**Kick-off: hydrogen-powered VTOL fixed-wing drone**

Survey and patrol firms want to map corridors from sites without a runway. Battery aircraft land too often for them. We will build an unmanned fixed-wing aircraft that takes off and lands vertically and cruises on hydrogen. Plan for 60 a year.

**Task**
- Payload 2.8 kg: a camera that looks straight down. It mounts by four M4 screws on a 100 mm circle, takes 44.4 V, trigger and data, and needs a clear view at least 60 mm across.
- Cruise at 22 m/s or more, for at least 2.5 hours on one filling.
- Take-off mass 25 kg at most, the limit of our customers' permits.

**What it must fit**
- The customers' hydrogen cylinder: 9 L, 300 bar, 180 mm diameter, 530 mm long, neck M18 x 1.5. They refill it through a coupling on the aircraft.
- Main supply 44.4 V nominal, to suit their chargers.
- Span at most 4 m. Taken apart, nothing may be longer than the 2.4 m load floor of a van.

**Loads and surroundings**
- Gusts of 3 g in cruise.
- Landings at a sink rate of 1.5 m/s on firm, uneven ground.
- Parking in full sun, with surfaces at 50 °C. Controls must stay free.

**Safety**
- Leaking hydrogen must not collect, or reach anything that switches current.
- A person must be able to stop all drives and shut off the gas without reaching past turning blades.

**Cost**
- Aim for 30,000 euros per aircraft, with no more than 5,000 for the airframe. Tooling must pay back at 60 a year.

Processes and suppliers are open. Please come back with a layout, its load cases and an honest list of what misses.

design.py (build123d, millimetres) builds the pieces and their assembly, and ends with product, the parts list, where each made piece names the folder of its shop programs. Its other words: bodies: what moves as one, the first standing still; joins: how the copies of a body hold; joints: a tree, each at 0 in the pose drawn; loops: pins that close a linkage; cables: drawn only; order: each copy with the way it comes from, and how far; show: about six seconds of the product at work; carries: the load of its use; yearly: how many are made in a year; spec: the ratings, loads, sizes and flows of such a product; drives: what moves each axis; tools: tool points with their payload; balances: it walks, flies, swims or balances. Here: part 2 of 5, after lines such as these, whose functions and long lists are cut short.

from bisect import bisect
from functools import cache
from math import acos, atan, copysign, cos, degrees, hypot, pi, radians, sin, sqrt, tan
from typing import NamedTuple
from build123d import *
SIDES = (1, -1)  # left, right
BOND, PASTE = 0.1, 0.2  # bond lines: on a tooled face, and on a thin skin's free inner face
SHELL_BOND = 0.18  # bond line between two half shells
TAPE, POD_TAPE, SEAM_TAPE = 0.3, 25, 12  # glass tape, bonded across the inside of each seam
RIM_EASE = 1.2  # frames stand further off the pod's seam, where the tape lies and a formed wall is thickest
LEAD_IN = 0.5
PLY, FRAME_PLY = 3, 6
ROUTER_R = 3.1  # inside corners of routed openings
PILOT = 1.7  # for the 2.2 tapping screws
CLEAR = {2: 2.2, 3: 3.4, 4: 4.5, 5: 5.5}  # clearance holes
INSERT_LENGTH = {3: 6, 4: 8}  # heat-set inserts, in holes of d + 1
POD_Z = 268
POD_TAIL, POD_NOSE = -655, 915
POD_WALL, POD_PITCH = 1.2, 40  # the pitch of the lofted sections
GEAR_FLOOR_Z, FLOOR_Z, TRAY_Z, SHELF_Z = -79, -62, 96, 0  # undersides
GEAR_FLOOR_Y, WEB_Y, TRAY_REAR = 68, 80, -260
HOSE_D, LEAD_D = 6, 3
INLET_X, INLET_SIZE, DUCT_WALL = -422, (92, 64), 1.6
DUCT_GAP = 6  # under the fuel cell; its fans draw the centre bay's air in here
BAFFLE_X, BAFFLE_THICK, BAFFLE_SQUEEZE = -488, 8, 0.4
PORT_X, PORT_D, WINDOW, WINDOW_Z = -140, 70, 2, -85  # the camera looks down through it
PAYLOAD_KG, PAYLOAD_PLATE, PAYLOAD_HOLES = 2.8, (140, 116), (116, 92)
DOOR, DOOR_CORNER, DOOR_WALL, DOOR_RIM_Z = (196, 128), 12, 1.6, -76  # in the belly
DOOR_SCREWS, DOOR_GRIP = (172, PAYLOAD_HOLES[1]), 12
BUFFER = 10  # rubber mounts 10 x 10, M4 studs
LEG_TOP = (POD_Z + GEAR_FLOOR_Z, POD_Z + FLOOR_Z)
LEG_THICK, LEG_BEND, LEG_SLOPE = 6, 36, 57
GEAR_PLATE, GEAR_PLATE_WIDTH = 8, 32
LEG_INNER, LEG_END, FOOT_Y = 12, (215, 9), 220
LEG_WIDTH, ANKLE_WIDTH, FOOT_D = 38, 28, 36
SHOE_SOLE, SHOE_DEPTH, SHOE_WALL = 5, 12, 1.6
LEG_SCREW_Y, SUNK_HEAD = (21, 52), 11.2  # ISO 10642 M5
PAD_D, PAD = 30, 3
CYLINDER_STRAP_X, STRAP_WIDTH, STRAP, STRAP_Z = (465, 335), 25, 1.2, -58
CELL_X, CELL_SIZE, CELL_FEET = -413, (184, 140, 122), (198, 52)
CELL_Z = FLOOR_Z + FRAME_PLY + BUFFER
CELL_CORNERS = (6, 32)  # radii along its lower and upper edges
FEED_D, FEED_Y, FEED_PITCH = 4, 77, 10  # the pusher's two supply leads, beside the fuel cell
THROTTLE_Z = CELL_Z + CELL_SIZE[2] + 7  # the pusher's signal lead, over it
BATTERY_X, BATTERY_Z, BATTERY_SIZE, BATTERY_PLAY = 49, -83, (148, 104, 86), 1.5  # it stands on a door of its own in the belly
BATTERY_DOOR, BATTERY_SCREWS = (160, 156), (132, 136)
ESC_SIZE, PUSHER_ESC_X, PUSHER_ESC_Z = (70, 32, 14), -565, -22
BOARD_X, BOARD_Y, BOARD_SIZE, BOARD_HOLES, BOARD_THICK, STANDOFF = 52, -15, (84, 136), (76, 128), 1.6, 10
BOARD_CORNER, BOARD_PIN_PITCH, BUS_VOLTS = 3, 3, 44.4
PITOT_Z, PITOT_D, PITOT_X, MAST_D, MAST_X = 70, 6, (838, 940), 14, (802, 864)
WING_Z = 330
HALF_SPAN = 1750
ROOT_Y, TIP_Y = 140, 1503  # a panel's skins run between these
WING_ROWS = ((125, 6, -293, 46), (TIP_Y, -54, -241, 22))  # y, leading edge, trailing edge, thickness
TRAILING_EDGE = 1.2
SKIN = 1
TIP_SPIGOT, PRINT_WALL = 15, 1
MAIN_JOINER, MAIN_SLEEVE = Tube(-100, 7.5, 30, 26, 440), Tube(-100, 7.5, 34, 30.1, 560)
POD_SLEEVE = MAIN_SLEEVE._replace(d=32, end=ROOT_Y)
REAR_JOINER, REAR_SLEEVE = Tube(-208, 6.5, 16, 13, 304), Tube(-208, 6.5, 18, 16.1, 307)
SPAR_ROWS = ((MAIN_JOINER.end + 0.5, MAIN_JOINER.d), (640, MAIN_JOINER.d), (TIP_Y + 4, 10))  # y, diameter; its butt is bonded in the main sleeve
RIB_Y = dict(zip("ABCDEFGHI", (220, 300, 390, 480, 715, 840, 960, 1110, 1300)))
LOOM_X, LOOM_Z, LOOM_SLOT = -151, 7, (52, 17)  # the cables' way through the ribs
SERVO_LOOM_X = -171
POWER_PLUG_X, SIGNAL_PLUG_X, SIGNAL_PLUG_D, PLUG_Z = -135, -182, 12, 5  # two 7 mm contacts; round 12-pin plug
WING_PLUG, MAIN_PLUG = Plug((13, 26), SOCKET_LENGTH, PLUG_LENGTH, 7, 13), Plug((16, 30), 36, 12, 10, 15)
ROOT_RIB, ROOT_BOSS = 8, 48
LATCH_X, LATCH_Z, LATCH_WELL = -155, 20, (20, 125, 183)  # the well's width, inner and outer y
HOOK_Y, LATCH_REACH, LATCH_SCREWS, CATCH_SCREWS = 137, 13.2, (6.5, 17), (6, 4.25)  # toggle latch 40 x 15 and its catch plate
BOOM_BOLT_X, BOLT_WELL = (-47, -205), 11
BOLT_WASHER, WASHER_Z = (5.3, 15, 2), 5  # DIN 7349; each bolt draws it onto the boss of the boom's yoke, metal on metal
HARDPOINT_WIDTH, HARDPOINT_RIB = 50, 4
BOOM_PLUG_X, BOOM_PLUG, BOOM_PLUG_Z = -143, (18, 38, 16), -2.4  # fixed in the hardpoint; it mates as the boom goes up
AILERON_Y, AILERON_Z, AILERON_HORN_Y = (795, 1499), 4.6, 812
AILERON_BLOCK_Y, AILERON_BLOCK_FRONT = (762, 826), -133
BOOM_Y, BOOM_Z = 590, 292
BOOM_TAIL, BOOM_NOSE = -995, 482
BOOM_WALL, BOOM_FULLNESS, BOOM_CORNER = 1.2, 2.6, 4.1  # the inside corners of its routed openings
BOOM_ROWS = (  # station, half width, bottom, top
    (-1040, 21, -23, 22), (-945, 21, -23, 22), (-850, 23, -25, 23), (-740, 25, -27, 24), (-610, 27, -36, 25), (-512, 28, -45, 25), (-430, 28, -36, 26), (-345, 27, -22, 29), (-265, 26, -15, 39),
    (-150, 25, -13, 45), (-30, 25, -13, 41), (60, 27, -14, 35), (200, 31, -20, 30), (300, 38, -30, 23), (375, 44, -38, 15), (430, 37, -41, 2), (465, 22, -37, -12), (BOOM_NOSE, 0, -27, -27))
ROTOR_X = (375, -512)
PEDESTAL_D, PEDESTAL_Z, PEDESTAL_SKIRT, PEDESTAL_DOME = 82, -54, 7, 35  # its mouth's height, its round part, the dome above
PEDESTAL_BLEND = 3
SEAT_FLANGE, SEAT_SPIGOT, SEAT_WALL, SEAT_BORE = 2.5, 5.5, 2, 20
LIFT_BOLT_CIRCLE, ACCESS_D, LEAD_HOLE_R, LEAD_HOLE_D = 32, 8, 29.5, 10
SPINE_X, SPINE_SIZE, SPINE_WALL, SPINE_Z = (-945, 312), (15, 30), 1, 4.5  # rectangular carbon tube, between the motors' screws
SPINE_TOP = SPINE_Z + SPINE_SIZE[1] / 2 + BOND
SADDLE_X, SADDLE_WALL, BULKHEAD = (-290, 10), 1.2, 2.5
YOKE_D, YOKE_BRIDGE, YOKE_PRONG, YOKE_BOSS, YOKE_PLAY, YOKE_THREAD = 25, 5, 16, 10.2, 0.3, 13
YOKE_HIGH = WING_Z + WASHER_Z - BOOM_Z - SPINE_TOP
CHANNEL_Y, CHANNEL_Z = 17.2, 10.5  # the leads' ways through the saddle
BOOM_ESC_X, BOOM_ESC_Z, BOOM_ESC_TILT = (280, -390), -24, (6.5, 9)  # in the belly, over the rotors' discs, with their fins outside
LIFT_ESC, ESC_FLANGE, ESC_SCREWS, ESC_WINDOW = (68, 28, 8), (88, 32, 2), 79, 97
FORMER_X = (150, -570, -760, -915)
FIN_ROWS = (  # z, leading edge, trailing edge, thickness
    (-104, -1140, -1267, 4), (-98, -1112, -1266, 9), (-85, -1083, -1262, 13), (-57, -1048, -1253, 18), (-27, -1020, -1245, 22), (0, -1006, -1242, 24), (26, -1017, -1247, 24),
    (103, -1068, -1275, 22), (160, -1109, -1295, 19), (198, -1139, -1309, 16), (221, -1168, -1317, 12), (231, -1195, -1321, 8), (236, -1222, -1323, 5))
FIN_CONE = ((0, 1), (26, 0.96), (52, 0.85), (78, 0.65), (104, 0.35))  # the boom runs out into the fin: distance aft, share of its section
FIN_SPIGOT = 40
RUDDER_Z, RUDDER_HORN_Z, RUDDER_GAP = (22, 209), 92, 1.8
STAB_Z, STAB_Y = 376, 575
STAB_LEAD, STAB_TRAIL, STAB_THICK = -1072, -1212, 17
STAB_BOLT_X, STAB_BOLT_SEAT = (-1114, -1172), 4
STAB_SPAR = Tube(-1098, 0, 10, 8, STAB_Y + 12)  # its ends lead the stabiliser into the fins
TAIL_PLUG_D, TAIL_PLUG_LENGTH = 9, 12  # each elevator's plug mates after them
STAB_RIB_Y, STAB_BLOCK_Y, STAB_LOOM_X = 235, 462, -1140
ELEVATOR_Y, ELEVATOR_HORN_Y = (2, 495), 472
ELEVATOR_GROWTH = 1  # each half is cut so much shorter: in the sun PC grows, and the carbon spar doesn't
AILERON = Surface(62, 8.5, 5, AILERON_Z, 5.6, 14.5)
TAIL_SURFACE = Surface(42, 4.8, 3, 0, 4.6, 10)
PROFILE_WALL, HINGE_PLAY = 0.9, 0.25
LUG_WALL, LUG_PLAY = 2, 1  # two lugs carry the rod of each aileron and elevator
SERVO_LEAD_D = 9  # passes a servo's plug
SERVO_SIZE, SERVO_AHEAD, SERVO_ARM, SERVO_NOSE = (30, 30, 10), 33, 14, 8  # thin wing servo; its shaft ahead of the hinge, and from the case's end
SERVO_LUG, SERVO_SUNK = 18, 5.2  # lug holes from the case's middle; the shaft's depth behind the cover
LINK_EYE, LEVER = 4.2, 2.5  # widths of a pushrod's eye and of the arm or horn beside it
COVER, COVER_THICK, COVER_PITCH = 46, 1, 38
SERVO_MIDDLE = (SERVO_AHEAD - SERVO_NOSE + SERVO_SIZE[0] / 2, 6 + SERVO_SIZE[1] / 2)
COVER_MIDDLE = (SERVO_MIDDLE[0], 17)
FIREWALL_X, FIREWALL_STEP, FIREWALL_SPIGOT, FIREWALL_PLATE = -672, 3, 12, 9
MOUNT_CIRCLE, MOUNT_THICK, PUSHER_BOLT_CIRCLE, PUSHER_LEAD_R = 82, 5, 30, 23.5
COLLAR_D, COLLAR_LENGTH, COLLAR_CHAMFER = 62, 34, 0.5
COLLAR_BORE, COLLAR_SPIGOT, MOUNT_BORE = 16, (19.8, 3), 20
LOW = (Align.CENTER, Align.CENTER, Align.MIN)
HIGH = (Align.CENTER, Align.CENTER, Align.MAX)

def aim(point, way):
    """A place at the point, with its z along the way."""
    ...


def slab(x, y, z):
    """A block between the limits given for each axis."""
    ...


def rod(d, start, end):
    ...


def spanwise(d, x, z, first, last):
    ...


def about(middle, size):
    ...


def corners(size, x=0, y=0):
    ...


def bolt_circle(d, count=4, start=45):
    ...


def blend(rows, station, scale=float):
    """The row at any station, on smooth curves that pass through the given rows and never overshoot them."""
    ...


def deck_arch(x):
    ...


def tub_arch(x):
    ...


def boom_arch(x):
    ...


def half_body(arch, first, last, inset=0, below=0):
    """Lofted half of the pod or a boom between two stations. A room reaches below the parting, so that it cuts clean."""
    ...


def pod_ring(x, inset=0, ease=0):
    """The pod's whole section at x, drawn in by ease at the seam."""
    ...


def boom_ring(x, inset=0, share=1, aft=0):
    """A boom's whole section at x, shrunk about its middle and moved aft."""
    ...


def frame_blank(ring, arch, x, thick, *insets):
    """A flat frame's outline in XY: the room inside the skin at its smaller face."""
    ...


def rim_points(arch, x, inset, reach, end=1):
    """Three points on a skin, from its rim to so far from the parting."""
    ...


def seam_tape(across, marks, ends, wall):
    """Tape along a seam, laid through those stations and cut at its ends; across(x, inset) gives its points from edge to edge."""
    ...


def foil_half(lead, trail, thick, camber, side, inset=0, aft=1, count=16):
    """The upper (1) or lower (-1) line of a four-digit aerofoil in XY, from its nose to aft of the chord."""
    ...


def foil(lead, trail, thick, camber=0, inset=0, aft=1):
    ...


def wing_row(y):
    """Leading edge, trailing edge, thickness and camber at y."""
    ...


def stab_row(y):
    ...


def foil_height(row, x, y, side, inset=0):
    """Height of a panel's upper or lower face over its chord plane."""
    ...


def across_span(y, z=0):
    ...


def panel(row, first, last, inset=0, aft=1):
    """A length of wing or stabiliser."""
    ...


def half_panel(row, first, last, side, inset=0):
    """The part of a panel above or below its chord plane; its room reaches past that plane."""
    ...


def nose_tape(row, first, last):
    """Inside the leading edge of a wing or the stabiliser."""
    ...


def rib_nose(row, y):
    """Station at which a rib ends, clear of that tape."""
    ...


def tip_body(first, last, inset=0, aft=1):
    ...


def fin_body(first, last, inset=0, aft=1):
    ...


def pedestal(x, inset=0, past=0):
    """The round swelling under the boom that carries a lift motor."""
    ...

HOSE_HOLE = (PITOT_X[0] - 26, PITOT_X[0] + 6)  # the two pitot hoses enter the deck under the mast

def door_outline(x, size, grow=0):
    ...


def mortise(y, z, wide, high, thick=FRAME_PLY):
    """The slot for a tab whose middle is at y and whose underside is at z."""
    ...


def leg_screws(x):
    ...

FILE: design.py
def make_payload_plate():
    with BuildPart() as plate:
        with BuildSketch():
            RectangleRounded(*PAYLOAD_PLATE, 12)
            Circle(PORT_D / 2, mode=Mode.SUBTRACT)
            with Locations((PAYLOAD_PLATE[0] / 2, 0)):  # the camera's lead passes down to its socket
                SlotOverall(24, 12, mode=Mode.SUBTRACT)
            with Locations(*corners(PAYLOAD_HOLES), *bolt_circle(100)):  # dampers; the camera's four M4
                Circle(CLEAR[4] / 2, mode=Mode.SUBTRACT)
        extrude(amount=PLY)
    return plate.part


def make_power_board():
    with BuildPart() as board:
        with BuildSketch():
            RectangleRounded(*BOARD_SIZE, BOARD_CORNER)
            with Locations(*corners(BOARD_HOLES)):
                Circle(1.6, mode=Mode.SUBTRACT)
        extrude(amount=BOARD_THICK)
    return board.part


def door_pan(x, size):
    """A door's wall and rim, before its outside is cut to the belly."""
    with BuildPart() as hollow:
        extrude(door_outline(x, size, -DOOR_WALL), 100, dir=(0, 0, -1))
        add(half_body(tub_arch, *about(x, size[0] + 20), DOOR_WALL, 0.3), mode=Mode.INTERSECT)
    with BuildPart() as pan:
        extrude(Pos(0, 0, DOOR_RIM_Z) * door_outline(x, size), 30, dir=(0, 0, -1))
        add(hollow.part, mode=Mode.SUBTRACT)
    return pan.part


def make_battery_door():
    """The battery is strapped to its rails on the bench, and comes out with it"""
    (long, wide, _), pillars = BATTERY_SIZE, corners(BATTERY_SCREWS, BATTERY_X)
    pocket = long + 2 * BATTERY_PLAY, wide + 2 * BATTERY_PLAY
    with BuildPart() as fence:
        with BuildSketch(Plane.XY.offset(DOOR_RIM_Z)):
            with Locations((BATTERY_X, 0)):
                Rectangle(BATTERY_DOOR[0] - DOOR_WALL, pocket[1] + 5)
                RectangleRounded(*pocket, 4, mode=Mode.SUBTRACT)
        extrude(amount=-25)
        chamfer(fence.faces().sort_by(Axis.Z)[-1].inner_wires()[0].edges(), 2 * LEAD_IN)
    with BuildPart() as door:
        add([door_pan(BATTERY_X, BATTERY_DOOR), fence.part])
        add([slab(about(BATTERY_X, pocket[0] + 2), y, (BATTERY_Z, -100)) for y in ((-1.5, 1.5), *[(side * (wide / 2 - 4), side * (wide / 2 + 2)) for side in SIDES])])
        add([rod(12, (*at, FLOOR_Z), (*at, -100)) for at in pillars])
        add(half_body(tub_arch, *about(BATTERY_X, BATTERY_DOOR[0] + 20)), mode=Mode.INTERSECT)
        for y, z in ((about(0, wide + 10), (BATTERY_Z - PLY, BATTERY_Z - PLY - 2)), *[((side * wide / 2, side * (wide / 2 + 5)), (BATTERY_Z - PLY, 0)) for side in SIDES]):
            add(slab(about(BATTERY_X, STRAP_WIDTH + 3), y, z), mode=Mode.SUBTRACT)  # the strap's way
        with Locations(*[aim((*at, -100), (0, 0, -1)) for at in pillars]):
            CounterBoreHole(CLEAR[4] / 2, 4, 100 + FLOOR_Z - DOOR_GRIP, 50)
    return door.part


def make_payload_door():
    """Flush in the belly. The camera stands on its posts and comes out with it"""
    ends, pillars, posts = about(PORT_X, DOOR[0] + 20), corners(DOOR_SCREWS, PORT_X), corners(PAYLOAD_HOLES, PORT_X)
    with BuildPart() as door:
        add(door_pan(PORT_X, DOOR))
        with BuildSketch(Plane.XY.offset(FLOOR_Z)):
            with Locations(*pillars, *posts):
                Circle(6)
            with Locations(*[(PORT_X, side * DOOR_SCREWS[1] / 2) for side in SIDES]):
                Rectangle(DOOR_SCREWS[0], 2)
        extrude(amount=-40)
        add(rod(PORT_D + 16, (PORT_X, 0, WINDOW_Z), (PORT_X, 0, -100)))
        add(half_body(tub_arch, *ends), mode=Mode.INTERSECT)
        with BuildSketch():
            with Locations((PORT_X, 0)):
                Circle(PORT_D / 2)
            with Locations((PORT_X + 70, 0)), GridLocations(14, 0, 3, 1):  # air for the centre bay
                SlotOverall(56, 5, rotation=90)
        extrude(amount=-100, mode=Mode.SUBTRACT)
        add([rod(5, (*at, FLOOR_Z), (*at, FLOOR_Z - BUFFER - 2)) for at in posts], mode=Mode.SUBTRACT)
        with Locations(*[aim((*at, -100), (0, 0, -1)) for at in pillars]):
            CounterBoreHole(CLEAR[4] / 2, 4, 100 + FLOOR_Z - DOOR_GRIP, 50)
    return door.part


def make_camera_window():
    with BuildPart() as window:
        Cylinder(PORT_D / 2 + 6, WINDOW, align=LOW)
    return window.part


def make_cooling_duct():
    """Leads air from the belly up to the fuel cell; its vanes lean aft."""
    with BuildPart() as duct:
        with BuildSketch(Plane.XY.offset(CELL_Z - DUCT_GAP)):
            with Locations((INLET_X, 0)):
                RectangleRounded(*(size + 2 * DUCT_WALL for size in INLET_SIZE), 8 + DUCT_WALL)
                RectangleRounded(*INLET_SIZE, 8, mode=Mode.SUBTRACT)
        extrude(amount=-50)
        with BuildSketch(Plane.XZ):
            with Locations(*[(INLET_X + k * 22, CELL_Z - 19) for k in (-1, 0, 1)]):
                Rectangle(DUCT_WALL, 30, rotation=40)
        extrude(amount=INLET_SIZE[1] / 2 + 0.5, both=True)
        add(half_body(tub_arch, *about(INLET_X, 130), POD_WALL + BOND), mode=Mode.INTERSECT)
    return duct.part


def cell_section():
    with BuildSketch() as section:
        with Locations((0, CELL_Z)):
            Rectangle(*CELL_SIZE[1:], align=(Align.CENTER, Align.MIN))
        for end, radius in zip((0, -1), CELL_CORNERS):
            fillet(section.vertices().group_by(Axis.Y)[end], radius)
    return section.sketch


def make_exhaust_baffle():
    """Closed-cell foam, stuck round the fuel cell with contact glue. It keeps the warm, wet exhaust out of the bays ahead"""
    with BuildPart() as baffle:
        with BuildSketch():
            add(frame_blank(pod_ring, deck_arch, BAFFLE_X, BAFFLE_THICK, POD_WALL - BAFFLE_SQUEEZE))
            with Locations((0, FLOOR_Z + FRAME_PLY - BAFFLE_SQUEEZE)):
                Rectangle(300, 100, align=(Align.CENTER, Align.MAX), mode=Mode.SUBTRACT)
            add(cell_section(), mode=Mode.SUBTRACT)
            for y, z, d, turn in (*[(FEED_Y, z, FEED_D, 0) for z in about(PUSHER_ESC_Z, FEED_PITCH)], (0, THROTTLE_Z, LEAD_D, 90)):  # notches in the rim, for the leads
                with Locations(Location((y, z), turn)):
                    SlotCenterPoint((2 * d, 0), (0, 0), d + 1, mode=Mode.SUBTRACT)
        extrude(amount=BAFFLE_THICK)
    return baffle.part


def make_pitot_mast():
    with BuildPart() as mast:
        with BuildSketch(Plane.XY.offset(PITOT_Z)):
            with Locations((MAST_X[0], 0)):
                Rectangle(MAST_X[1] - MAST_X[0] - 12, MAST_D / 2, align=Align.MIN)
            Polygon((MAST_X[1] - 12, 0), (MAST_X[1], 0), (MAST_X[1], PITOT_D / 2 + 1.2), (MAST_X[1] - 12, MAST_D / 2), align=None)
        revolve(axis=Axis((0, 0, PITOT_Z), (1, 0, 0)))
        add(slab((MAST_X[0], MAST_X[1] - 14), about(0, MAST_D - 3), (PITOT_Z - 20, PITOT_Z)))
        add(half_body(deck_arch, MAST_X[0] - 10, MAST_X[1] + 10, -BOND), mode=Mode.SUBTRACT)
        add(rod(PITOT_D + BOND, (HOSE_HOLE[0], 0, PITOT_Z), (MAST_X[1], 0, PITOT_Z)), mode=Mode.SUBTRACT)
    return mast.part


# ---- Landing gear

ANKLE = Plane((0, *LEG_END), x_dir=(1, 0, 0), z_dir=(0, -cos(radians(LEG_SLOPE)), sin(radians(LEG_SLOPE))))  # its z runs up the strut


def leg_line(top):
    """A leg's middle line in y and z: tab, knee, end."""
    tab = top - LEG_THICK / 2
    return (LEG_INNER, tab), (LEG_END[0] - (tab - LEG_END[1]) / tan(radians(LEG_SLOPE)), tab), LEG_END


def strut_length(top):
    """From a leg's end to its bend."""
    return (top - LEG_THICK / 2 - LEG_END[1]) / sin(radians(LEG_SLOPE)) - (LEG_BEND + LEG_THICK / 2) * tan(radians(LEG_SLOPE / 2))


def leg(top):
    with BuildPart() as strut:
        with BuildSketch(Plane.YZ):
            with BuildLine():
                FilletPolyline(*leg_line(top), radius=LEG_BEND + LEG_THICK / 2)
            trace(line_width=LEG_THICK)
        extrude(amount=LEG_WIDTH / 2, both=True)
        with BuildSketch(Plane(ANKLE.origin, x_dir=(1, 0, 0), z_dir=-ANKLE.y_dir)):
            Polygon((ANKLE_WIDTH / 2, 0), (LEG_WIDTH / 2, 0), (LEG_WIDTH / 2, strut_length(top)), (ANKLE_WIDTH / 2, SHOE_DEPTH), align=None)
            mirror(about=Plane.YZ)
        extrude(amount=LEG_THICK, both=True, mode=Mode.SUBTRACT)
        with Locations(*[(0, y, top) for y in LEG_SCREW_Y]):
            Hole(2.5, LEG_THICK + 1)  # tapped M5
    return strut.part


def make_front_leg():
    return leg(LEG_TOP[0])


def make_rear_leg():
    return leg(LEG_TOP[1])


def make_foot_shoe():
    """Bonded on a leg's end; the pad sticks under it."""
    with BuildPart() as shoe:
        with BuildSketch(ANKLE.offset(-4)):
            RectangleRounded(ANKLE_WIDTH + 2 * SHOE_WALL, LEG_THICK + 2 * SHOE_WALL, SHOE_WALL)
        extrude(amount=SHOE_DEPTH + 4)
        with Locations((0, FOOT_Y, PAD)):
            Cone(FOOT_D / 2, FOOT_D / 2 - 1, SHOE_SOLE, align=LOW)
        with BuildSketch(ANKLE):
            Rectangle(ANKLE_WIDTH + 2 * PASTE, LEG_THICK + 2 * BOND)
        extrude(amount=2 * SHOE_DEPTH, mode=Mode.SUBTRACT)
    return shoe.part


def make_gear_plate():
    """Ties two legs together across the floor."""
    with BuildPart() as plate:
        with BuildSketch():
            RectangleRounded(GEAR_PLATE_WIDTH, 2 * WEB_Y, 2)
        extrude(amount=GEAR_PLATE)
        with Locations(*[(*at, GEAR_PLATE) for at in leg_screws(0)]):
            CounterSinkHole(CLEAR[5] / 2, SUNK_HEAD / 2, counter_sink_angle=90)
    return plate.part


# ---- Pusher

def make_firewall():
    with BuildPart() as firewall:
        extrude(Face(pod_ring(POD_TAIL, FIREWALL_STEP)), POD_TAIL - FIREWALL_X, dir=(-1, 0, 0))
        fillet(firewall.faces().sort_by(Axis.X)[0].edges(), 4)
        loft([Face(pod_ring(x, POD_WALL + BOND, RIM_EASE)) for x in (POD_TAIL, POD_TAIL + FIREWALL_SPIGOT)], ruled=True)
        extrude(Face(pod_ring(POD_TAIL, FIREWALL_STEP + 2.5)).moved(Pos(FIREWALL_X + FIREWALL_PLATE - POD_TAIL, 0, 0)), 40, dir=(1, 0, 0), mode=Mode.SUBTRACT)
        with BuildSketch(Plane.YZ.offset(FIREWALL_X)):
            Circle(PUSHER_LEAD_R + LEAD_HOLE_D / 2 + 2)
            with Locations(*bolt_circle(MOUNT_CIRCLE)):
                Circle(2.5)
        extrude(amount=FIREWALL_PLATE, mode=Mode.SUBTRACT)
    return firewall.part


def make_pusher_mount():
    with BuildPart() as mount:
        with BuildSketch() as cross:
            Circle(COLLAR_D / 2)
            for angle in (45, 135):
                SlotCenterToCenter(MOUNT_CIRCLE, 14, rotation=angle)
            fillet([v for v in cross.vertices() if abs(hypot(v.X, v.Y) - COLLAR_D / 2) < 0.01 and abs(v.Y) > 1], 5)
            Circle(MOUNT_BORE / 2, mode=Mode.SUBTRACT)
            with Locations(*bolt_circle(2 * PUSHER_LEAD_R, start=0)):
                Circle(LEAD_HOLE_D / 2, mode=Mode.SUBTRACT)
            with Locations(*bolt_circle(MOUNT_CIRCLE), *bolt_circle(PUSHER_BOLT_CIRCLE)):
                Circle(CLEAR[4] / 2, mode=Mode.SUBTRACT)
        extrude(amount=MOUNT_THICK)
    return mount.part


def make_pusher_collar():
    with BuildPart() as collar:
        Cylinder(COLLAR_D / 2, COLLAR_LENGTH, align=LOW)
        chamfer(collar.edges().filter_by(GeomType.CIRCLE), COLLAR_CHAMFER)
        Cylinder(COLLAR_SPIGOT[0] / 2, COLLAR_SPIGOT[1], align=HIGH)
        chamfer(collar.edges().sort_by(Axis.Z)[0], COLLAR_CHAMFER)
        Hole(COLLAR_BORE / 2)
        with Locations(*bolt_circle(2 * PUSHER_LEAD_R, start=0)):  # in line with the openings in the motor's base: one takes the phases, one the angle sensor's lead, all let air through
            Hole(LEAD_HOLE_D / 2)
        with Locations(*bolt_circle(PUSHER_BOLT_CIRCLE)):
            Hole(CLEAR[4] / 2)
    return collar.part


# ================================================================ Control surfaces
# A hinge's own axes: X forward, Y along the hinge, Z away from the servo's cover. The pushrod lies at Y = 0.

AILERON_SWEEP = atan((WING_ROWS[1][2] - WING_ROWS[0][2]) / (WING_ROWS[1][0] - WING_ROWS[0][0]))
RUDDER_SWEEP = atan((FIN_ROWS[6][2] - FIN_ROWS[9][2]) / (FIN_ROWS[9][0] - FIN_ROWS[6][0]))


def aileron_hinge(y):
    return Plane((wing_row(y)[1] + AILERON.chord, y, AILERON_Z), x_dir=(cos(AILERON_SWEEP), -sin(AILERON_SWEEP), 0), z_dir=(0, 0, 1))


def elevator_hinge(y):
    return Plane((STAB_TRAIL + TAIL_SURFACE.chord, y, 0))


def rudder_hinge(z):
    x = FIN_ROWS[6][2] - (z - FIN_ROWS[6][0]) * tan(RUDDER_SWEEP) + TAIL_SURFACE.chord / cos(RUDDER_SWEEP)
    return Plane((x, 0, z), x_dir=(cos(RUDDER_SWEEP), 0, sin(RUDDER_SWEEP)), z_dir=(0, 1, 0))


AILERON_LENGTH = (AILERON_Y[1] - AILERON_Y[0]) / cos(AILERON_SWEEP)
ELEVATOR_LENGTH = ELEVATOR_Y[1] - ELEVATOR_Y[0] - ELEVATOR_GROWTH
RUDDER_LENGTH = (RUDDER_Z[1] - RUDDER_Z[0]) / cos(RUDDER_SWEEP)
AILERON_WIRE_Y = (AILERON_Y[0] - 14, TIP_Y + 10)
ELEVATOR_WIRE_Y = ELEVATOR_Y[1] + 14
RUDDER_WIRE_Z = (RUDDER_Z[0] - 14, FIN_ROWS[-1][0] - 2)


def surface_section(surface):
    """A round nose about the hinge rod, flat faces to the trailing edge, and hollow cells."""
    with BuildSketch() as section:
        for inset, mode in ((0, Mode.ADD), (PROFILE_WALL, Mode.SUBTRACT)):
            radius, tail = surface.nose - inset, surface.chord * ((0.86 if surface is AILERON else 0.72) if inset else 1)
            x, y = flank(surface, 0, inset)
            with BuildLine():
                ThreePointArc((x, y), (radius, 0), (x, -y))
                Polyline((x, y), flank(surface, tail, inset), (-tail, -flank(surface, tail, inset)[1]), (x, -y))
            make_face(mode=mode)
        if surface is AILERON:
            Circle(surface.wire / 2 + 1.2)
            Rectangle(PROFILE_WALL, 2 * surface.nose - 1)
        else:
            Circle(surface.nose - 0.4)
        Circle((surface.wire + HINGE_PLAY) / 2, mode=Mode.SUBTRACT)
    return section.sketch


def flank(surface, aft, inset=0):
    """The point of a surface's flat face that lies so far behind the hinge; at 0, where it leaves the nose."""
    slope = pi / 2 - acos(surface.nose / hypot(surface.chord, TRAILING_EDGE / 2)) - atan(TRAILING_EDGE / 2 / surface.chord)
    radius = surface.nose - inset
    return (-aft, radius / cos(slope) - aft * tan(slope)) if aft else (-radius * sin(slope), radius * cos(slope))


def thirds(length):
    """From a surface's middle to its hinge lugs."""
    return -length / 6, length / 6


def lug_eye(surface):
    return surface.wire / 2 + LUG_WALL


def lug_slot(surface):
    """Width of the slot in a surface's nose, and its floor behind the hinge."""
    return PLY + 2 * LUG_PLAY, -lug_eye(surface) - LUG_PLAY


def control_surface(surface, length, lugs=(), mitre=0):
    wide, floor = lug_slot(surface)
    with BuildPart() as part:
        extrude(Plane.XZ * surface_section(surface), length / 2 + surface.chord, both=True)
        for end in SIDES:
            split(bisect_by=Plane((0, end * length / 2, 0), z_dir=(end * sin(mitre), -end * cos(mitre), 0)), keep=Keep.TOP)
        for y in lugs:
            add(slab((floor, 20), about(y, wide), (-20, 20)), mode=Mode.SUBTRACT)
    return part.part


def make_aileron():
    return control_surface(AILERON, AILERON_LENGTH, thirds(AILERON_LENGTH))


def make_elevator():
    return control_surface(TAIL_SURFACE, ELEVATOR_LENGTH, thirds(ELEVATOR_LENGTH))


def make_rudder():
    return control_surface(TAIL_SURFACE, RUDDER_LENGTH, mitre=RUDDER_SWEEP)


AILERON_SPAR_AHEAD, STAB_WEB_AHEAD = AILERON.nose + 1.5, TAIL_SURFACE.nose + 1  # from the hinge to the rear face of each


def lug_tenon(surface):
    return 2 * lug_eye(surface) - 2


def hinge_lug(surface, ahead):
    """Its tenon is bonded into the spar that stands so far ahead of the hinge. X runs forward, Y is the height."""
    with BuildPart() as lug:
        with BuildSketch():
            Circle(lug_eye(surface))
            Rectangle(ahead, 2 * lug_eye(surface), align=(Align.MIN, Align.CENTER))
            Rectangle(ahead + PLY, lug_tenon(surface), align=(Align.MIN, Align.CENTER))
            Circle((surface.wire + BOND) / 2, mode=Mode.SUBTRACT)
        extrude(amount=PLY)
    return lug.part


def make_aileron_lug():
    return hinge_lug(AILERON, AILERON_SPAR_AHEAD)


def make_elevator_lug():
    return hinge_lug(TAIL_SURFACE, STAB_WEB_AHEAD)


def droop(surface):
    return degrees(atan(surface.droop / surface.chord))


def link_depth(surface):
    """Of the pushrod below the hinge: the horn's length."""
    return surface.cover - SERVO_SUNK + SERVO_ARM


def horn(surface):
    def under(aft, proud):
        x, y = flank(surface, aft, -proud)
        return Vector(x, -y).rotate(Axis.Z, droop(surface))

    with BuildPart() as part:
        with BuildSketch(Plane.XZ):
            Polygon(under(26, 1.7), under(5, 1.7), under(5, BOND), under(26, BOND), align=None)
        extrude(amount=7, both=True)
        with BuildSketch(Plane.XZ):
            Polygon(under(24, 1), (-1.5, -link_depth(surface) - 3), (2.5, -link_depth(surface) + 2.2), under(6, 1), align=None)
            with Locations((0, -link_depth(surface))):
                Circle(3.5)
                Circle(CLEAR[2] / 2, mode=Mode.SUBTRACT)
        extrude(amount=LEVER / 2, both=True)
    return part.part


def make_aileron_horn():
    return horn(AILERON)


def make_tail_horn():
    return horn(TAIL_SURFACE)


def cover_outline(hand, grow=0):
    with BuildSketch() as outline:
        with Locations((COVER_MIDDLE[0], hand * COVER_MIDDLE[1])):
            RectangleRounded(COVER + 2 * grow, COVER + 2 * grow, 4 + grow)
    return outline.sketch


def cover_screws(hand):
    return corners((COVER_PITCH, COVER_PITCH), COVER_MIDDLE[0], hand * COVER_MIDDLE[1])


def lug_screws(hand):
    return [(SERVO_MIDDLE[0] + end * SERVO_LUG, hand * SERVO_MIDDLE[1]) for end in SIDES]


def servo_pad(surface, hand, height):
    """The flat land under a servo's cover. hand: the side of the pushrod on which the case lies."""
    return Solid.extrude(cover_outline(hand).face().moved(Pos(0, 0, -surface.cover)), (0, 0, height))


def servo_bay(surface, hand):
    """Pocket for the servo, its lugs and its arm, with the pilot holes."""
    face, (x, y), (long, high, thick) = -surface.cover, SERVO_MIDDLE, SERVO_SIZE
    floor, ledge = face + SERVO_SUNK + thick / 2 + 0.2, face + SERVO_SUNK + 0.75
    with BuildPart() as bay:
        extrude(Pos(0, 0, face) * cover_outline(hand, 0.3), 3, dir=(0, 0, -1))
        add(slab(about(x, long + 0.6), about(hand * y, high + 0.6), (face - 2, floor)))
        add(slab(about(x, 2 * SERVO_LUG + 6.6), about(hand * y, 8.6), (face - 2, ledge)))
        add(slab(about(SERVO_AHEAD, 18), (hand * 1.4, hand * y), (face - 2, floor)))
        add([rod(PILOT, (*at, face), (*at, ledge + 6.5)) for at in lug_screws(hand)])
        add([rod(PILOT, (*at, face - 2), (*at, face + 7)) for at in cover_screws(hand)])
    return bay.part


def make_servo_cover():
    with BuildPart() as cover:
        with BuildSketch():
            add(cover_outline(1))
            with Locations(*cover_screws(1)):
                Circle(1.2, mode=Mode.SUBTRACT)
            with Locations((SERVO_AHEAD, (LINK_EYE + LEVER) / 2)):
                RectangleRounded(19, LEVER + 1.5, 1, mode=Mode.SUBTRACT)
        extrude(amount=COVER_THICK)
    return cover.part


def plan_of(plane, sketch):
    """A sketch in a hinge's axes, dropped onto the chord plane."""
    return Pos(0, 0, -plane.origin.Z) * (plane.location * sketch)


# ================================================================ Wing (the left panel; the right one is its mirror)

@cache
def panel_skin(row, first, last, side):
    """Upper or lower skin as it leaves the mould, before it is trimmed."""
    with BuildPart() as skin:
        add(half_panel(row, first + BOND, last - BOND, side))
        add(half_panel(row, first - 1, last + 1, side, SKIN), mode=Mode.SUBTRACT)
    return skin.part


def trimmed_skin(row, first, last, side, openings):
    with BuildPart() as skin:
        add(panel_skin(row, first, last, side))
        extrude(openings, 40, both=True, mode=Mode.SUBTRACT)
        split(bisect_by=Plane((0, 0, side * SHELL_BOND / 2), z_dir=(0, 0, side)), keep=Keep.TOP)
    return skin.part


def wing_openings(side):
    with BuildSketch() as openings:
        with Locations(plan_of(aileron_hinge(AILERON_Y[0] - 1.5), Pos(AILERON.shroud, 0))):
            RectangleRounded(100, AILERON_LENGTH + 30, ROUTER_R, align=(Align.MAX, Align.MIN))
        with Locations(*[(x, BOOM_Y) for x in BOOM_BOLT_X]):
            Circle(BOLT_WELL / 2 if side > 0 else YOKE_BOSS / 2 + 1)
        if side > 0:
            with Locations((LATCH_X, LATCH_WELL[1])):
                RectangleRounded(LATCH_WELL[0], LATCH_WELL[2] - LATCH_WELL[1], ROUTER_R, align=(Align.CENTER, Align.MIN))
        else:
            with Locations((BOOM_PLUG_X, BOOM_Y)):
                RectangleRounded(BOOM_PLUG[0] + 3, BOOM_PLUG[1] + 3, ROUTER_R)
            add(plan_of(aileron_hinge(AILERON_HORN_Y), cover_outline(-1, 0.4)))
    return openings.sketch


@cache
def wing_skin(side):
    return trimmed_skin(wing_row, ROOT_Y, TIP_Y, side, wing_openings(side))


def right(left):
    with BuildPart() as part:
        add(left.mirror(Plane.XZ))
    return part.part


def make_left_upper_skin():
    return wing_skin(1)


def make_left_lower_skin():
    return wing_skin(-1)


def make_right_upper_skin():
    return right(wing_skin(1))


def make_right_lower_skin():
    return right(wing_skin(-1))


def tube_seat(tube, first, last):
    return spanwise(tube.d + BOND, tube.x, tube.z, first, last)


def spar_d(y):
    """The outer spar's diameter."""
    (start, butt), (end, tip) = SPAR_ROWS[1:]
    return min(butt, butt + (tip - butt) * (y - start) / (end - start))


def root_passages(main, first, last, grow=0):
    """Seats of the sleeves and plugs at the wing root, or the bosses round them."""
    return [*[spanwise(tube.d + BOND + grow, tube.x, tube.z, first, last) for tube in (main, REAR_SLEEVE)],
            spanwise(SIGNAL_PLUG_D + 2 * BOND + grow, SIGNAL_PLUG_X, PLUG_Z, first, last),
            slab(about(POWER_PLUG_X, WING_PLUG.size[1] + 2 * BOND + grow), (first, last), about(PLUG_Z, WING_PLUG.size[0] + 2 * BOND + grow))]


def latch_well():
    with BuildPart() as well:
        with BuildSketch(Plane.XY.offset(LATCH_Z)):
            with Locations((LATCH_X, LATCH_WELL[1])):
                RectangleRounded(LATCH_WELL[0], LATCH_WELL[2] - LATCH_WELL[1], ROUTER_R, align=(Align.CENTER, Align.MIN))
        extrude(amount=20)
    return well.part


LATCH_HOLES = [(LATCH_X, HOOK_Y + LATCH_REACH + back) for back in LATCH_SCREWS]
CATCH_HOLES = [(LATCH_X + side * CATCH_SCREWS[1], HOOK_Y - CATCH_SCREWS[0]) for side in SIDES]


def pilots(spots):
    return [rod(PILOT, (*at, LATCH_Z + 1), (*at, LATCH_Z - 7.5)) for at in spots]


@cache
def make_left_root_fairing():
    """Hollow toward the wing."""
    deck, floor = (half_body(deck_arch, -320, 30, -BOND - wall).moved(Pos(0, 0, POD_Z - WING_Z)) for wall in (0, DOOR_WALL))
    with BuildPart() as hollow:
        add(panel(wing_row, 101, ROOT_Y + 1, 2, 0.9))
        add([floor, slab(about(LATCH_X, LATCH_WELL[0] + 4), (90, ROOT_Y + 2), (LATCH_Z - 10, 40))], mode=Mode.SUBTRACT)
        add(root_passages(POD_SLEEVE, 90, ROOT_Y + 2, 9), mode=Mode.SUBTRACT)
    with BuildPart() as fairing:
        add(panel(wing_row, 100, ROOT_Y))
        add(deck, mode=Mode.SUBTRACT)
        add(hollow.part, mode=Mode.SUBTRACT)
        add([*root_passages(POD_SLEEVE, 90, ROOT_Y + 1), latch_well(), *pilots(CATCH_HOLES)], mode=Mode.SUBTRACT)
    return fairing.part


@cache
def make_left_root_rib():
    with BuildPart() as rib:
        add(panel(wing_row, ROOT_Y, ROOT_Y + ROOT_BOSS, SKIN + PASTE, 0.92))
        behind = (ROOT_Y + ROOT_RIB, ROOT_Y + 100)
        add([slab(x, behind, (-40, 40)) for x in ((LATCH_X + 15, 20), (-320, LATCH_X - 15))], mode=Mode.SUBTRACT)
        add(slab(about(LATCH_X, 40), behind, (-40, LATCH_Z - 10)), mode=Mode.SUBTRACT)
        add(spanwise(MAIN_SLEEVE.d + 4, MAIN_SLEEVE.x, MAIN_SLEEVE.z, ROOT_Y + 1, ROOT_Y + 20))  # takes the boom's twist from the sleeve
        add([*root_passages(MAIN_SLEEVE, ROOT_Y - 1, ROOT_Y + 20), latch_well(), *pilots(LATCH_HOLES), spanwise(28, -42, 6, ROOT_Y, ROOT_Y + 20)], mode=Mode.SUBTRACT)
    return rib.part

@cache
def make_left_hardpoint():
    """A collar on the spar; two ribs join it to the pillars of the boom's bolts and to the hood of the boom's plug."""
    ends, between = about(BOOM_Y, HARDPOINT_WIDTH), about(BOOM_Y, HARDPOINT_WIDTH - 2 * HARDPOINT_RIB)
    with BuildPart() as hollow:
        add(slab((-320, 20), between, (-40, 40)))
        add([slab(about(x, long), ends, (-40, 40)) for x, long in ((MAIN_JOINER.x, MAIN_JOINER.d + 4), *[(x, 8) for x in BOOM_BOLT_X])], mode=Mode.SUBTRACT)
        add([rod(BOLT_WASHER[1] + 6, (x, BOOM_Y, -40), (x, BOOM_Y, 40)) for x in BOOM_BOLT_X], mode=Mode.SUBTRACT)
        add(slab(about(BOOM_PLUG_X, BOOM_PLUG[0] + 5), ends, (BOOM_PLUG_Z + 2, BOOM_PLUG_Z + BOOM_PLUG[2] + 6)), mode=Mode.SUBTRACT)
    with BuildPart() as block:
        add(panel(wing_row, *ends, SKIN + PASTE, 0.92))
        add([hollow.part, tube_seat(MAIN_JOINER, *ends), slab((rib_nose(wing_row, ends[1]), 20), ends, (-40, 40))], mode=Mode.SUBTRACT)
        add(slab(about(BOOM_PLUG_X, BOOM_PLUG[0] + 2 * BOND), between, (-40, BOOM_PLUG_Z + BOOM_PLUG[2] + BOND)), mode=Mode.SUBTRACT)
        with BuildSketch(across_span(BOOM_Y)):  # the leads of the plug, and that of the aileron's servo
            with Locations((BOOM_PLUG_X, BOOM_PLUG_Z + BOOM_PLUG[2] / 2)):
                RectangleRounded(BOOM_PLUG[0] - 1, BOOM_PLUG[2] - 1, 3)
            with Locations((SERVO_LOOM_X, LOOM_Z)):
                Circle(SERVO_LEAD_D / 2)
        extrude(amount=HARDPOINT_WIDTH, both=True, mode=Mode.SUBTRACT)
        with Locations(*[(x, BOOM_Y, 40) for x in BOOM_BOLT_X]):
            CounterBoreHole((YOKE_BOSS + YOKE_PLAY) / 2, BOLT_WASHER[1] / 2 + PASTE, 40 - WASHER_Z, 70)
    return block.part


@cache
def make_left_aileron_block():
    """Holds the servo and the inner end of the hinge rod."""
    hinge = aileron_hinge(AILERON_HORN_Y).location
    with BuildPart() as block:
        add(panel(wing_row, *AILERON_BLOCK_Y, SKIN + PASTE, 0.9))
        add(slab((AILERON_BLOCK_FRONT, 20), (0, TIP_Y), (-40, 40)), mode=Mode.SUBTRACT)
        add(aileron_hinge(AILERON_Y[0] - 0.6).location * slab((-100, AILERON_SPAR_AHEAD), (0, 100), (-40, 40)), mode=Mode.SUBTRACT)
        add(hinge * servo_pad(AILERON, -1, 8))
        add(hinge * slab(about(COVER_MIDDLE[0], COVER), about(-COVER_MIDDLE[1], COVER + 6), (0, 40)), mode=Mode.SUBTRACT)
        add(hinge * servo_bay(AILERON, -1), mode=Mode.SUBTRACT)
        add(hinge * spanwise(SERVO_LEAD_D, SERVO_MIDDLE[0] + 4, -7, -60, -SERVO_MIDDLE[1]), mode=Mode.SUBTRACT)
        add(aileron_hinge(AILERON_WIRE_Y[0]).location * spanwise(AILERON.wire + BOND, 0, 0, -0.5, 20), mode=Mode.SUBTRACT)
    return block.part


@cache
def make_left_wing_tip():
    hinge = aileron_hinge(TIP_Y).location
    with BuildPart() as tip:
        add(panel(wing_row, TIP_Y - TIP_SPIGOT, TIP_Y + 1, SKIN + PASTE, 0.9))
        add(hinge * slab((-100, AILERON_SPAR_AHEAD), (-40, 10), (-40, 40)), mode=Mode.SUBTRACT)
        add(tip_body(TIP_Y, HALF_SPAN))
        add(tip_body(TIP_Y + 12, 1705, PRINT_WALL, 0.82), mode=Mode.SUBTRACT)
        add(tube_seat(MAIN_JOINER._replace(d=spar_d(TIP_Y - TIP_SPIGOT)), TIP_Y - 20, SPAR_ROWS[-1][0] + 1), mode=Mode.SUBTRACT)
        with BuildSketch(across_span(TIP_Y)):  # the powder leaves here
            for x, z, long, high in ((-79, 3.5, 24, 11), (-135, 5.5, 50, 14)):
                with Locations((x, z)):
                    SlotOverall(long, high)
        extrude(amount=20, both=True, mode=Mode.SUBTRACT)
        add(hinge * spanwise(AILERON.wire + BOND, 0, 0, -1, 14), mode=Mode.SUBTRACT)
    return tip.part


def make_right_root_fairing():
    return right(make_left_root_fairing())


def make_right_root_rib():
    return right(make_left_root_rib())


def make_right_hardpoint():
    return right(make_left_hardpoint())


def make_right_aileron_block():
    return right(make_left_aileron_block())


def make_right_wing_tip():
    return right(make_left_wing_tip())


def wing_rib(letter):
    y = RIB_Y[letter]  # of its inner face
    with BuildPart() as rib:
        with BuildSketch():
            add(Face(foil(*wing_row(y + PLY), SKIN + PASTE, 0.9)))
            with Locations((rib_nose(wing_row, y + PLY), 0)):
                Rectangle(100, 100, align=(Align.MIN, Align.CENTER), mode=Mode.SUBTRACT)
            if y > AILERON_Y[0]:
                with Locations((aileron_hinge(y + PLY).origin.X + AILERON_SPAR_AHEAD + PLY + 0.05, 0)):
                    Rectangle(100, 100, align=(Align.MAX, Align.CENTER), mode=Mode.SUBTRACT)
            with Locations((MAIN_SLEEVE.x, MAIN_SLEEVE.z)):
                Circle(((MAIN_SLEEVE.d if y < MAIN_SLEEVE.end else spar_d(y)) + BOND) / 2, mode=Mode.SUBTRACT)
            if y < REAR_SLEEVE.end:
                with Locations((REAR_SLEEVE.x, REAR_SLEEVE.z)):
                    Circle((REAR_SLEEVE.d + BOND) / 2, mode=Mode.SUBTRACT)
            if y < AILERON_Y[0]:
                with Locations((LOOM_X, LOOM_Z)):
                    SlotOverall(*LOOM_SLOT, mode=Mode.SUBTRACT)
                with Locations((-58, 4)):
                    SlotOverall(34, 16, mode=Mode.SUBTRACT)
        extrude(amount=PLY, dir=(0, 0, 1))
    return rib.part


def make_rib_a():
    return wing_rib("A")


def make_rib_b():
    return wing_rib("B")


def make_rib_c():
    return wing_rib("C")


def make_rib_d():
    return wing_rib("D")


def make_rib_e():
    return wing_rib("E")


def make_rib_f():
    return wing_rib("F")


def make_rib_g():
    return wing_rib("G")


def make_rib_h():
    return wing_rib("H")


def make_rib_i():
    return wing_rib("I")


def make_left_wing_tape():
    return nose_tape(wing_row, ROOT_Y + ROOT_RIB + 1, TIP_Y - TIP_SPIGOT - 1)


def make_right_wing_tape():
    return right(make_left_wing_tape())


AILERON_SPAR_Y = (AILERON_BLOCK_Y[1] + 0.6, TIP_Y - TIP_SPIGOT + 0.3)


def make_aileron_spar():
    """Closes the wing ahead of the aileron. X runs along the hinge, Y is the height."""
    marks = [AILERON_SPAR_Y[0] + (AILERON_SPAR_Y[1] - AILERON_SPAR_Y[0]) * k / 4 for k in range(5)]
    upper, lower = ([((y - marks[0]) / cos(AILERON_SWEEP), foil_height(wing_row, aileron_hinge(y).origin.X + AILERON_SPAR_AHEAD, y, side, SKIN + PASTE)) for y in marks] for side in SIDES)
    with BuildPart() as spar:
        with BuildSketch():
            Polygon(*lower, *upper[::-1], align=None)
            middle, high = (sum(AILERON_Y) / 2 - marks[0]) / cos(AILERON_SWEEP), lug_tenon(AILERON)
            with Locations(*[(middle + along, AILERON_Z) for along in thirds(AILERON_LENGTH)]):
                Rectangle(PLY + 2 * BOND, high + 2 * BOND, mode=Mode.SUBTRACT)
        extrude(amount=PLY)
    return spar.part


# ================================================================ Booms (both take the same two shells)

def crease(part, x):
    """Where the pedestal at x meets the boom."""
    return part.edges().filter_by(GeomType.BSPLINE).filter_by(lambda e: abs(e.center().X - x) < 5 and e.center().Y < -10).sort_by(SortBy.LENGTH)[0]


@cache
def boom_outside():
    """The right half of a boom with its two pedestals."""
    with BuildPart() as outside:
        add([pedestal(x) & slab((-1100, 500), (-100, 0), (-100, 100)) for x in ROTOR_X])
        add(half_body(boom_arch, BOOM_TAIL, BOOM_NOSE - 0.1))
        for x in ROTOR_X:
            fillet(crease(outside, x), PEDESTAL_BLEND)
    return outside.part


@cache
def boom_skin():
    with BuildPart() as room:
        add([pedestal(x, BOOM_WALL, 1) & slab((-1100, 500), (-100, 0.2), (-100, 100)) for x in ROTOR_X])
        add(half_body(boom_arch, BOOM_TAIL - 1, BOOM_NOSE - 1.7 * BOOM_WALL, BOOM_WALL, 0.2))
        for x in ROTOR_X:
            fillet(crease(room, x), PEDESTAL_BLEND + BOOM_WALL)
    with BuildPart() as skin:
        add(boom_outside())
        add(room.part, mode=Mode.SUBTRACT)
        with Locations((BOOM_NOSE - 3 * BOOM_WALL, 0, BOOM_ROWS[-1][2] + 0.3)):  # rounds the room's tip
            Sphere(2 * BOOM_WALL, mode=Mode.SUBTRACT)
    return skin.part


def wing_notch():
    """From the side: where the wing lies in the boom."""
    line = Pos(0, WING_Z - BOOM_Z) * foil_half(*wing_row(BOOM_Y - 25), -1, -0.5)
    nose, tail = line @ 0, line @ 1
    with BuildSketch() as notch:
        add(Face(Wire([line, *Wire.make_polygon([tail, (tail.X, 70), (nose.X, 70), nose], close=False).edges()])))
        with Locations((tail.X - 4, tail.Y - 3)):
            RectangleRounded(60, 73 - tail.Y, BOOM_CORNER, align=Align.MIN)
    return notch.face()


def controller_seat(k):
    """Of the front (0) or rear (1) lift controller: its flange bears on z = 0, and x runs toward its motor."""
    return Pos(BOOM_ESC_X[k], 0, BOOM_ESC_Z) * Rot(0, 0, 180 * k) * Rot(0, BOOM_ESC_TILT[k], 0)


def belly_window(k):
    """From the side: the flat that is cut into the belly for that controller."""
    with BuildSketch() as window:
        RectangleRounded(ESC_WINDOW, 20, BOOM_CORNER, align=(Align.CENTER, Align.MAX))
    return controller_seat(k) * (Plane.XZ * window.face())


def boom_openings():
    return [Plane.XZ * wing_notch(), belly_window(0), belly_window(1)]


def access_holes():
    """Over the lift motors' screws."""
    return [(x + a, b) for x in ROTOR_X for a, b in bolt_circle(LIFT_BOLT_CIRCLE) if b < 0]


@cache
def make_right_boom_shell():
    with BuildPart() as shell:
        add(boom_skin())
        for opening in boom_openings():
            extrude(opening, 50, both=True, mode=Mode.SUBTRACT)
        add([rod(ACCESS_D, (*at, 0), (*at, 50)) for at in access_holes()], mode=Mode.SUBTRACT)
        add(slab((BOOM_TAIL + BOND, 500), (-100, -SHELL_BOND / 2), (PEDESTAL_Z + BOND, 100)), mode=Mode.INTERSECT)
    return shell.part


def make_left_boom_shell():
    return right(make_right_boom_shell())


def boom_tape(first, last, end):
    def across(x, inset):
        half = rim_points(boom_arch, x, inset, SEAM_TAPE / 2, end)
        return [*[Vector(x, p.Z, p.Y) for p in half[::-1]], *[Vector(x, -p.Z, p.Y) for p in half[1:]]]

    return seam_tape(across, range(first - 10, last + 21, 20), (first, last), BOOM_WALL)


def boom_room(first, last, wall=0):
    """What fits into the boom between two stations."""
    return Solid.make_loft([boom_ring(first + (last - first) * k / 11, BOOM_WALL + PASTE + wall) for k in range(12)])


def spine_way(way):
    """The spine's seat, open upward (1) or downward (-1)."""
    return slab((BOOM_TAIL, BOOM_NOSE), about(0, SPINE_SIZE[0] + 2 * BOND), (SPINE_Z - way * (SPINE_SIZE[1] / 2 + BOND), way * 60))


@cache
def make_left_saddle():
    """Bonded over the spine, it lines the boom along the whole notch; the wing's underside bears on it."""
    lift, (lead, trail, *_) = WING_Z - BOOM_Z, wing_row(BOOM_Y - 25)
    walls = [*[about(x, 2 * BULKHEAD) for x in SADDLE_X], *[about(x, BULKHEAD) for x in about(BOOM_PLUG_X, BOOM_PLUG[0] + 2 * BOND + BULKHEAD)]]
    with BuildPart() as hollow:
        add(boom_room(*SADDLE_X, SADDLE_WALL))
        add([slab(x, (-40, 40), (-40, 60)) for x in (*walls, *[about(x, YOKE_D + 4) for x in BOOM_BOLT_X])], mode=Mode.SUBTRACT)
    with BuildPart() as saddle:
        add(boom_room(*SADDLE_X))
        add([hollow.part, spine_way(-1)], mode=Mode.SUBTRACT)
        add(slab((trail - 4, lead + 0.5), (-40, 40), (lift - 1, 80)), mode=Mode.SUBTRACT)
        add(slab((trail + 4, BOOM_BOLT_X[1] - YOKE_D / 2 - 2), about(0, 36), (lift - 15, lift)), mode=Mode.SUBTRACT)  # its roof ends with a square edge
        add(half_panel(wing_row, *about(BOOM_Y, 80), -1).moved(Pos(0, -BOOM_Y, lift)), mode=Mode.SUBTRACT)
        with BuildSketch(Plane.YZ):
            with Locations(*[(side * CHANNEL_Y, CHANNEL_Z) for side in SIDES]):
                SlotOverall(16, 6.5, rotation=90)
        extrude(amount=300, both=True, mode=Mode.SUBTRACT)
        add([rod(YOKE_D + 2 * PASTE, (x, 0, SPINE_TOP - YOKE_PRONG - PASTE), (x, 0, 50)) for x in BOOM_BOLT_X], mode=Mode.SUBTRACT)
    return saddle.part


def make_right_saddle():
    return right(make_left_saddle())


def make_boom_yoke():
    """Bonded astride the spine, whose top is z = 0. Its boss leads the boom into the wing and takes the bolt."""
    with BuildPart() as yoke:
        add(rod(YOKE_D, (0, 0, -YOKE_PRONG), (0, 0, YOKE_BRIDGE)))
        Cylinder(YOKE_BOSS / 2, YOKE_HIGH, align=LOW)
        chamfer(yoke.edges().sort_by(Axis.Z)[-1], 2 * LEAD_IN)
        Box(2 * YOKE_D, SPINE_SIZE[0] + 2 * BOND, YOKE_PRONG, align=HIGH, mode=Mode.SUBTRACT)
        Hole(2.1)
        with Locations((0, 0, YOKE_HIGH)):
            Hole(2.5, YOKE_THREAD)  # tapped M5
    return yoke.part


def controller_tray(k):
    """Frames a controller's window from inside; its bulkhead leads the rotor's lift into the spine."""
    x, seat = BOOM_ESC_X[k], controller_seat(k)
    wall = x + SIDES[k] * 25
    with BuildPart() as tray:
        add([seat * slab(about(0, ESC_WINDOW + 10), (-50, 50), (-20, 3)), seat * slab(about(0, ESC_SCREWS + 10), (-5, 5), (0, INSERT_LENGTH[3] + 1))])
        add([seat * slab(about(0, LIFT_ESC[0]), (-50, 50), (0, 5)), slab(about(wall, 3), (-50, 50), (-50, 50))])  # rails and bulkhead
        add(boom_room(*about(x, ESC_WINDOW + 22)), mode=Mode.INTERSECT)
        extrude(belly_window(k), 50, both=True, mode=Mode.SUBTRACT)
        add([seat * slab(about(0, LIFT_ESC[0] + 1), about(0, LIFT_ESC[1] + 1), (-1, LIFT_ESC[2] + 0.5)), spine_way(1)], mode=Mode.SUBTRACT)
        add([seat * rod(4, (end, 0, -1), (end, 0, 10)) for end in about(0, ESC_SCREWS)], mode=Mode.SUBTRACT)
        add([rod(11, (wall - 5, side * CHANNEL_Y, 2), (wall + 5, side * CHANNEL_Y, 2)) for side in SIDES], mode=Mode.SUBTRACT)
    return tray.part


def make_front_controller_tray():
    return controller_tray(0)


def make_rear_controller_tray():
    return controller_tray(1)


TAIL_LEAD_Y = 13.2


def former(x):
    """Joins the shells to the spine; the tail's leads pass through it."""
    bottom = max(boom_arch(face)[0] for face in about(x, PLY))
    with BuildPart() as part:
        with BuildSketch():
            blank = frame_blank(boom_ring, boom_arch, x, PLY, BOOM_WALL + SHELL_BOND)
            add(blank)
            add(Pos(0, -abs(boom_arch(x + PLY / 2)[1] - boom_arch(x - PLY / 2)[1]) - BOND) * blank, mode=Mode.INTERSECT)  # under the sloping top
            add(mortise(0, SPINE_Z - SPINE_SIZE[1] / 2, SPINE_SIZE[0], 60), mode=Mode.SUBTRACT)
            with Locations((0, bottom)):  # clear of the seam's tape
                Rectangle(60, 5, mode=Mode.SUBTRACT)
            with Locations(*[(side * TAIL_LEAD_Y, 0) for side in SIDES]):
                SlotOverall(13, 6, rotation=90, mode=Mode.SUBTRACT)
        extrude(amount=PLY)
    return part.part


def make_front_former():
    return former(FORMER_X[0])


def make_rear_former():
    return former(FORMER_X[1])


def make_middle_former():
    return former(FORMER_X[2])


def make_tail_former():
    return former(FORMER_X[3])


SEAT_SPIGOT_D = PEDESTAL_D - 2 * BOOM_WALL - 0.4
SEAT_THICK = 4  # under the screws' heads


def make_motor_seat():
    """The motor bears on z = 0; the spigot is bonded into the pedestal's mouth."""
    top = SEAT_FLANGE + SEAT_SPIGOT
    with BuildPart() as seat:
        Cylinder(PEDESTAL_D / 2, SEAT_FLANGE, align=LOW)
        Cylinder(SEAT_SPIGOT_D / 2, top, align=LOW)
        chamfer(seat.edges().sort_by(Axis.Z)[-1], 0.5)
        with BuildSketch(Plane.XY.offset(SEAT_THICK)):
            Circle(SEAT_SPIGOT_D / 2 - SEAT_WALL)
        extrude(amount=top, mode=Mode.SUBTRACT)
        fillet(seat.edges().filter_by(GeomType.CIRCLE).group_by(Axis.Z)[2], 0.8)
        Hole(SEAT_BORE / 2)
        with Locations(*bolt_circle(LIFT_BOLT_CIRCLE)):
            Hole(CLEAR[4] / 2)
        with Locations(*bolt_circle(2 * LEAD_HOLE_R, start=0)):  # one takes the leads; all let air through
            Hole(LEAD_HOLE_D / 2)
    return seat.part


# ================================================================ Tail

RUDDER_LEAD_Y = 28.5  # from the pushrod


@cache
def make_left_fin():
    hinge, level, inner = rudder_hinge(RUDDER_HORN_Z).location, STAB_Z - BOOM_Z, STAB_Y - BOOM_Y
    with BuildPart() as room:
        add(fin_body(-78, 208, PRINT_WALL + 0.1, 0.86))
        add(rudder_hinge(RUDDER_WIRE_Z[0]).location * slab((-100, TAIL_SURFACE.nose + 2.4), (-300, 3), (-20, 20)), mode=Mode.SUBTRACT)
        add([*[spanwise(15, x, level, -20, 20) for x in STAB_BOLT_X], spanwise(19, STAB_SPAR.x, level, -20, 20), spanwise(TAIL_PLUG_D + 4, STAB_LOOM_X, level, -20, -5)], mode=Mode.SUBTRACT)
        add(hinge * slab((0, COVER_MIDDLE[0] + 25), about(-COVER_MIDDLE[1], COVER + 4), (-20, 4)), mode=Mode.SUBTRACT)
        add([slab((-1300, blend(FIN_ROWS, z)[0] - 45), (-20, 20), about(z, 1.2)) for z in (-45, 165)], mode=Mode.SUBTRACT)  # ribs
    with BuildPart() as cove:
        add(hinge * slab((-100, TAIL_SURFACE.shroud), (-200, 200), (-20, 20)))
        add(hinge * spanwise(2 * TAIL_SURFACE.nose + 1.2, 0, 0, -200, 200))
        add(slab((-1400, -1100), (-20, 20), (RUDDER_Z[0] - RUDDER_GAP, RUDDER_Z[1] + RUDDER_GAP)), mode=Mode.INTERSECT)
    with BuildPart() as fin:
        add(fin_body(FIN_ROWS[0][0], FIN_ROWS[-1][0]))
        add(Solid.make_loft([boom_ring(BOOM_TAIL, 0, share, aft) for aft, share in FIN_CONE]))
        extrude(Face(boom_ring(BOOM_TAIL, BOOM_WALL + PASTE)), FIN_SPIGOT, dir=(1, 0, 0))
        add(panel(stab_row, inner, -1).moved(Pos(0, 0, level)))
        add(hinge * servo_pad(TAIL_SURFACE, -1, 6))
        add(room.part, mode=Mode.SUBTRACT)
        add(Solid.make_loft([boom_ring(BOOM_TAIL, 3.4, share, aft) for aft, share in ((-FIN_SPIGOT - 1, 1), (10, 1), (75, 0.62))], ruled=True), mode=Mode.SUBTRACT)
        add([cove.part, hinge * servo_bay(TAIL_SURFACE, -1)], mode=Mode.SUBTRACT)
        add(rudder_hinge(RUDDER_WIRE_Z[0]).location * spanwise(TAIL_SURFACE.wire + BOND, 0, 0, -300, 0.5), mode=Mode.SUBTRACT)
        add(hinge * rod(SERVO_LEAD_D, (SERVO_MIDDLE[0], -RUDDER_LEAD_Y, -2), (SERVO_MIDDLE[0] + 32, -RUDDER_LEAD_Y, -2)), mode=Mode.SUBTRACT)
        add(spanwise(TAIL_PLUG_D + 2 * BOND, STAB_LOOM_X, level, inner, 0), mode=Mode.SUBTRACT)
        with Locations(aim((STAB_SPAR.x, inner, level), (0, -1, 0))):
            CounterSinkHole(STAB_SPAR.d / 2 + 0.15, STAB_SPAR.d / 2 + 1, STAB_SPAR.end - STAB_Y + 1, 90)
        with Locations(*[aim((x, 20, level), (0, 1, 0)) for x in STAB_BOLT_X]):
            CounterBoreHole(CLEAR[4] / 2, 4, 20 - STAB_BOLT_SEAT, 40)
    return fin.part


def make_right_fin():
    return right(make_left_fin())


def stab_openings(side):
    with BuildSketch() as openings:
        with Locations(elevator_hinge(0).origin + (TAIL_SURFACE.shroud, 0)):
            RectangleRounded(70, 2 * ELEVATOR_Y[1] + 4, ROUTER_R, align=(Align.MAX, Align.CENTER))
        if side < 0:
            add([plan_of(elevator_hinge(hand * ELEVATOR_HORN_Y), cover_outline(hand, 0.4)) for hand in SIDES])
    return openings.sketch


def stab_skin(side):
    return trimmed_skin(stab_row, -STAB_Y, STAB_Y, side, stab_openings(side))


def make_upper_stabiliser_skin():
    return stab_skin(1)


def make_lower_stabiliser_skin():
    return stab_skin(-1)


STAB_WEB_X = elevator_hinge(0).origin.X + STAB_WEB_AHEAD
ELEVATOR_LUG_Y = [sum(ELEVATOR_Y) / 2 + along for along in thirds(ELEVATOR_LENGTH)]


@cache
def make_left_stabiliser_block():
    """Holds the servo, the end of the hinge rod and the fin's bolts."""
    hinge = elevator_hinge(ELEVATOR_HORN_Y).location
    with BuildPart() as block:
        add(panel(stab_row, STAB_BLOCK_Y, STAB_Y, SKIN + PASTE, 0.88))
        add(slab((-1300, STAB_WEB_X), (0, ELEVATOR_Y[1] + 0.6), (-20, 20)), mode=Mode.SUBTRACT)
        add(slab((STAB_SPAR.x + 8, 0), (STAB_BLOCK_Y + 4, STAB_Y - 4), (-20, 20)), mode=Mode.SUBTRACT)
        add(slab((-1300, STAB_SPAR.x - 8), (ELEVATOR_HORN_Y + 45, STAB_Y - 14), (-20, 20)), mode=Mode.SUBTRACT)
        add(hinge * servo_pad(TAIL_SURFACE, 1, 6))
        add([hinge * servo_bay(TAIL_SURFACE, 1), tube_seat(STAB_SPAR, 0, STAB_SPAR.end)], mode=Mode.SUBTRACT)
        add(spanwise(TAIL_PLUG_D + 2 * BOND, STAB_LOOM_X, 0, ELEVATOR_HORN_Y + SERVO_MIDDLE[1], STAB_Y), mode=Mode.SUBTRACT)
        add(hinge * spanwise(TAIL_SURFACE.wire + BOND, 0, 0, 0, ELEVATOR_WIRE_Y - ELEVATOR_HORN_Y + 0.5), mode=Mode.SUBTRACT)
        add([spanwise(5, x, 0, STAB_Y - 10, STAB_Y) for x in STAB_BOLT_X], mode=Mode.SUBTRACT)
    return block.part


def make_right_stabiliser_block():
    return right(make_left_stabiliser_block())
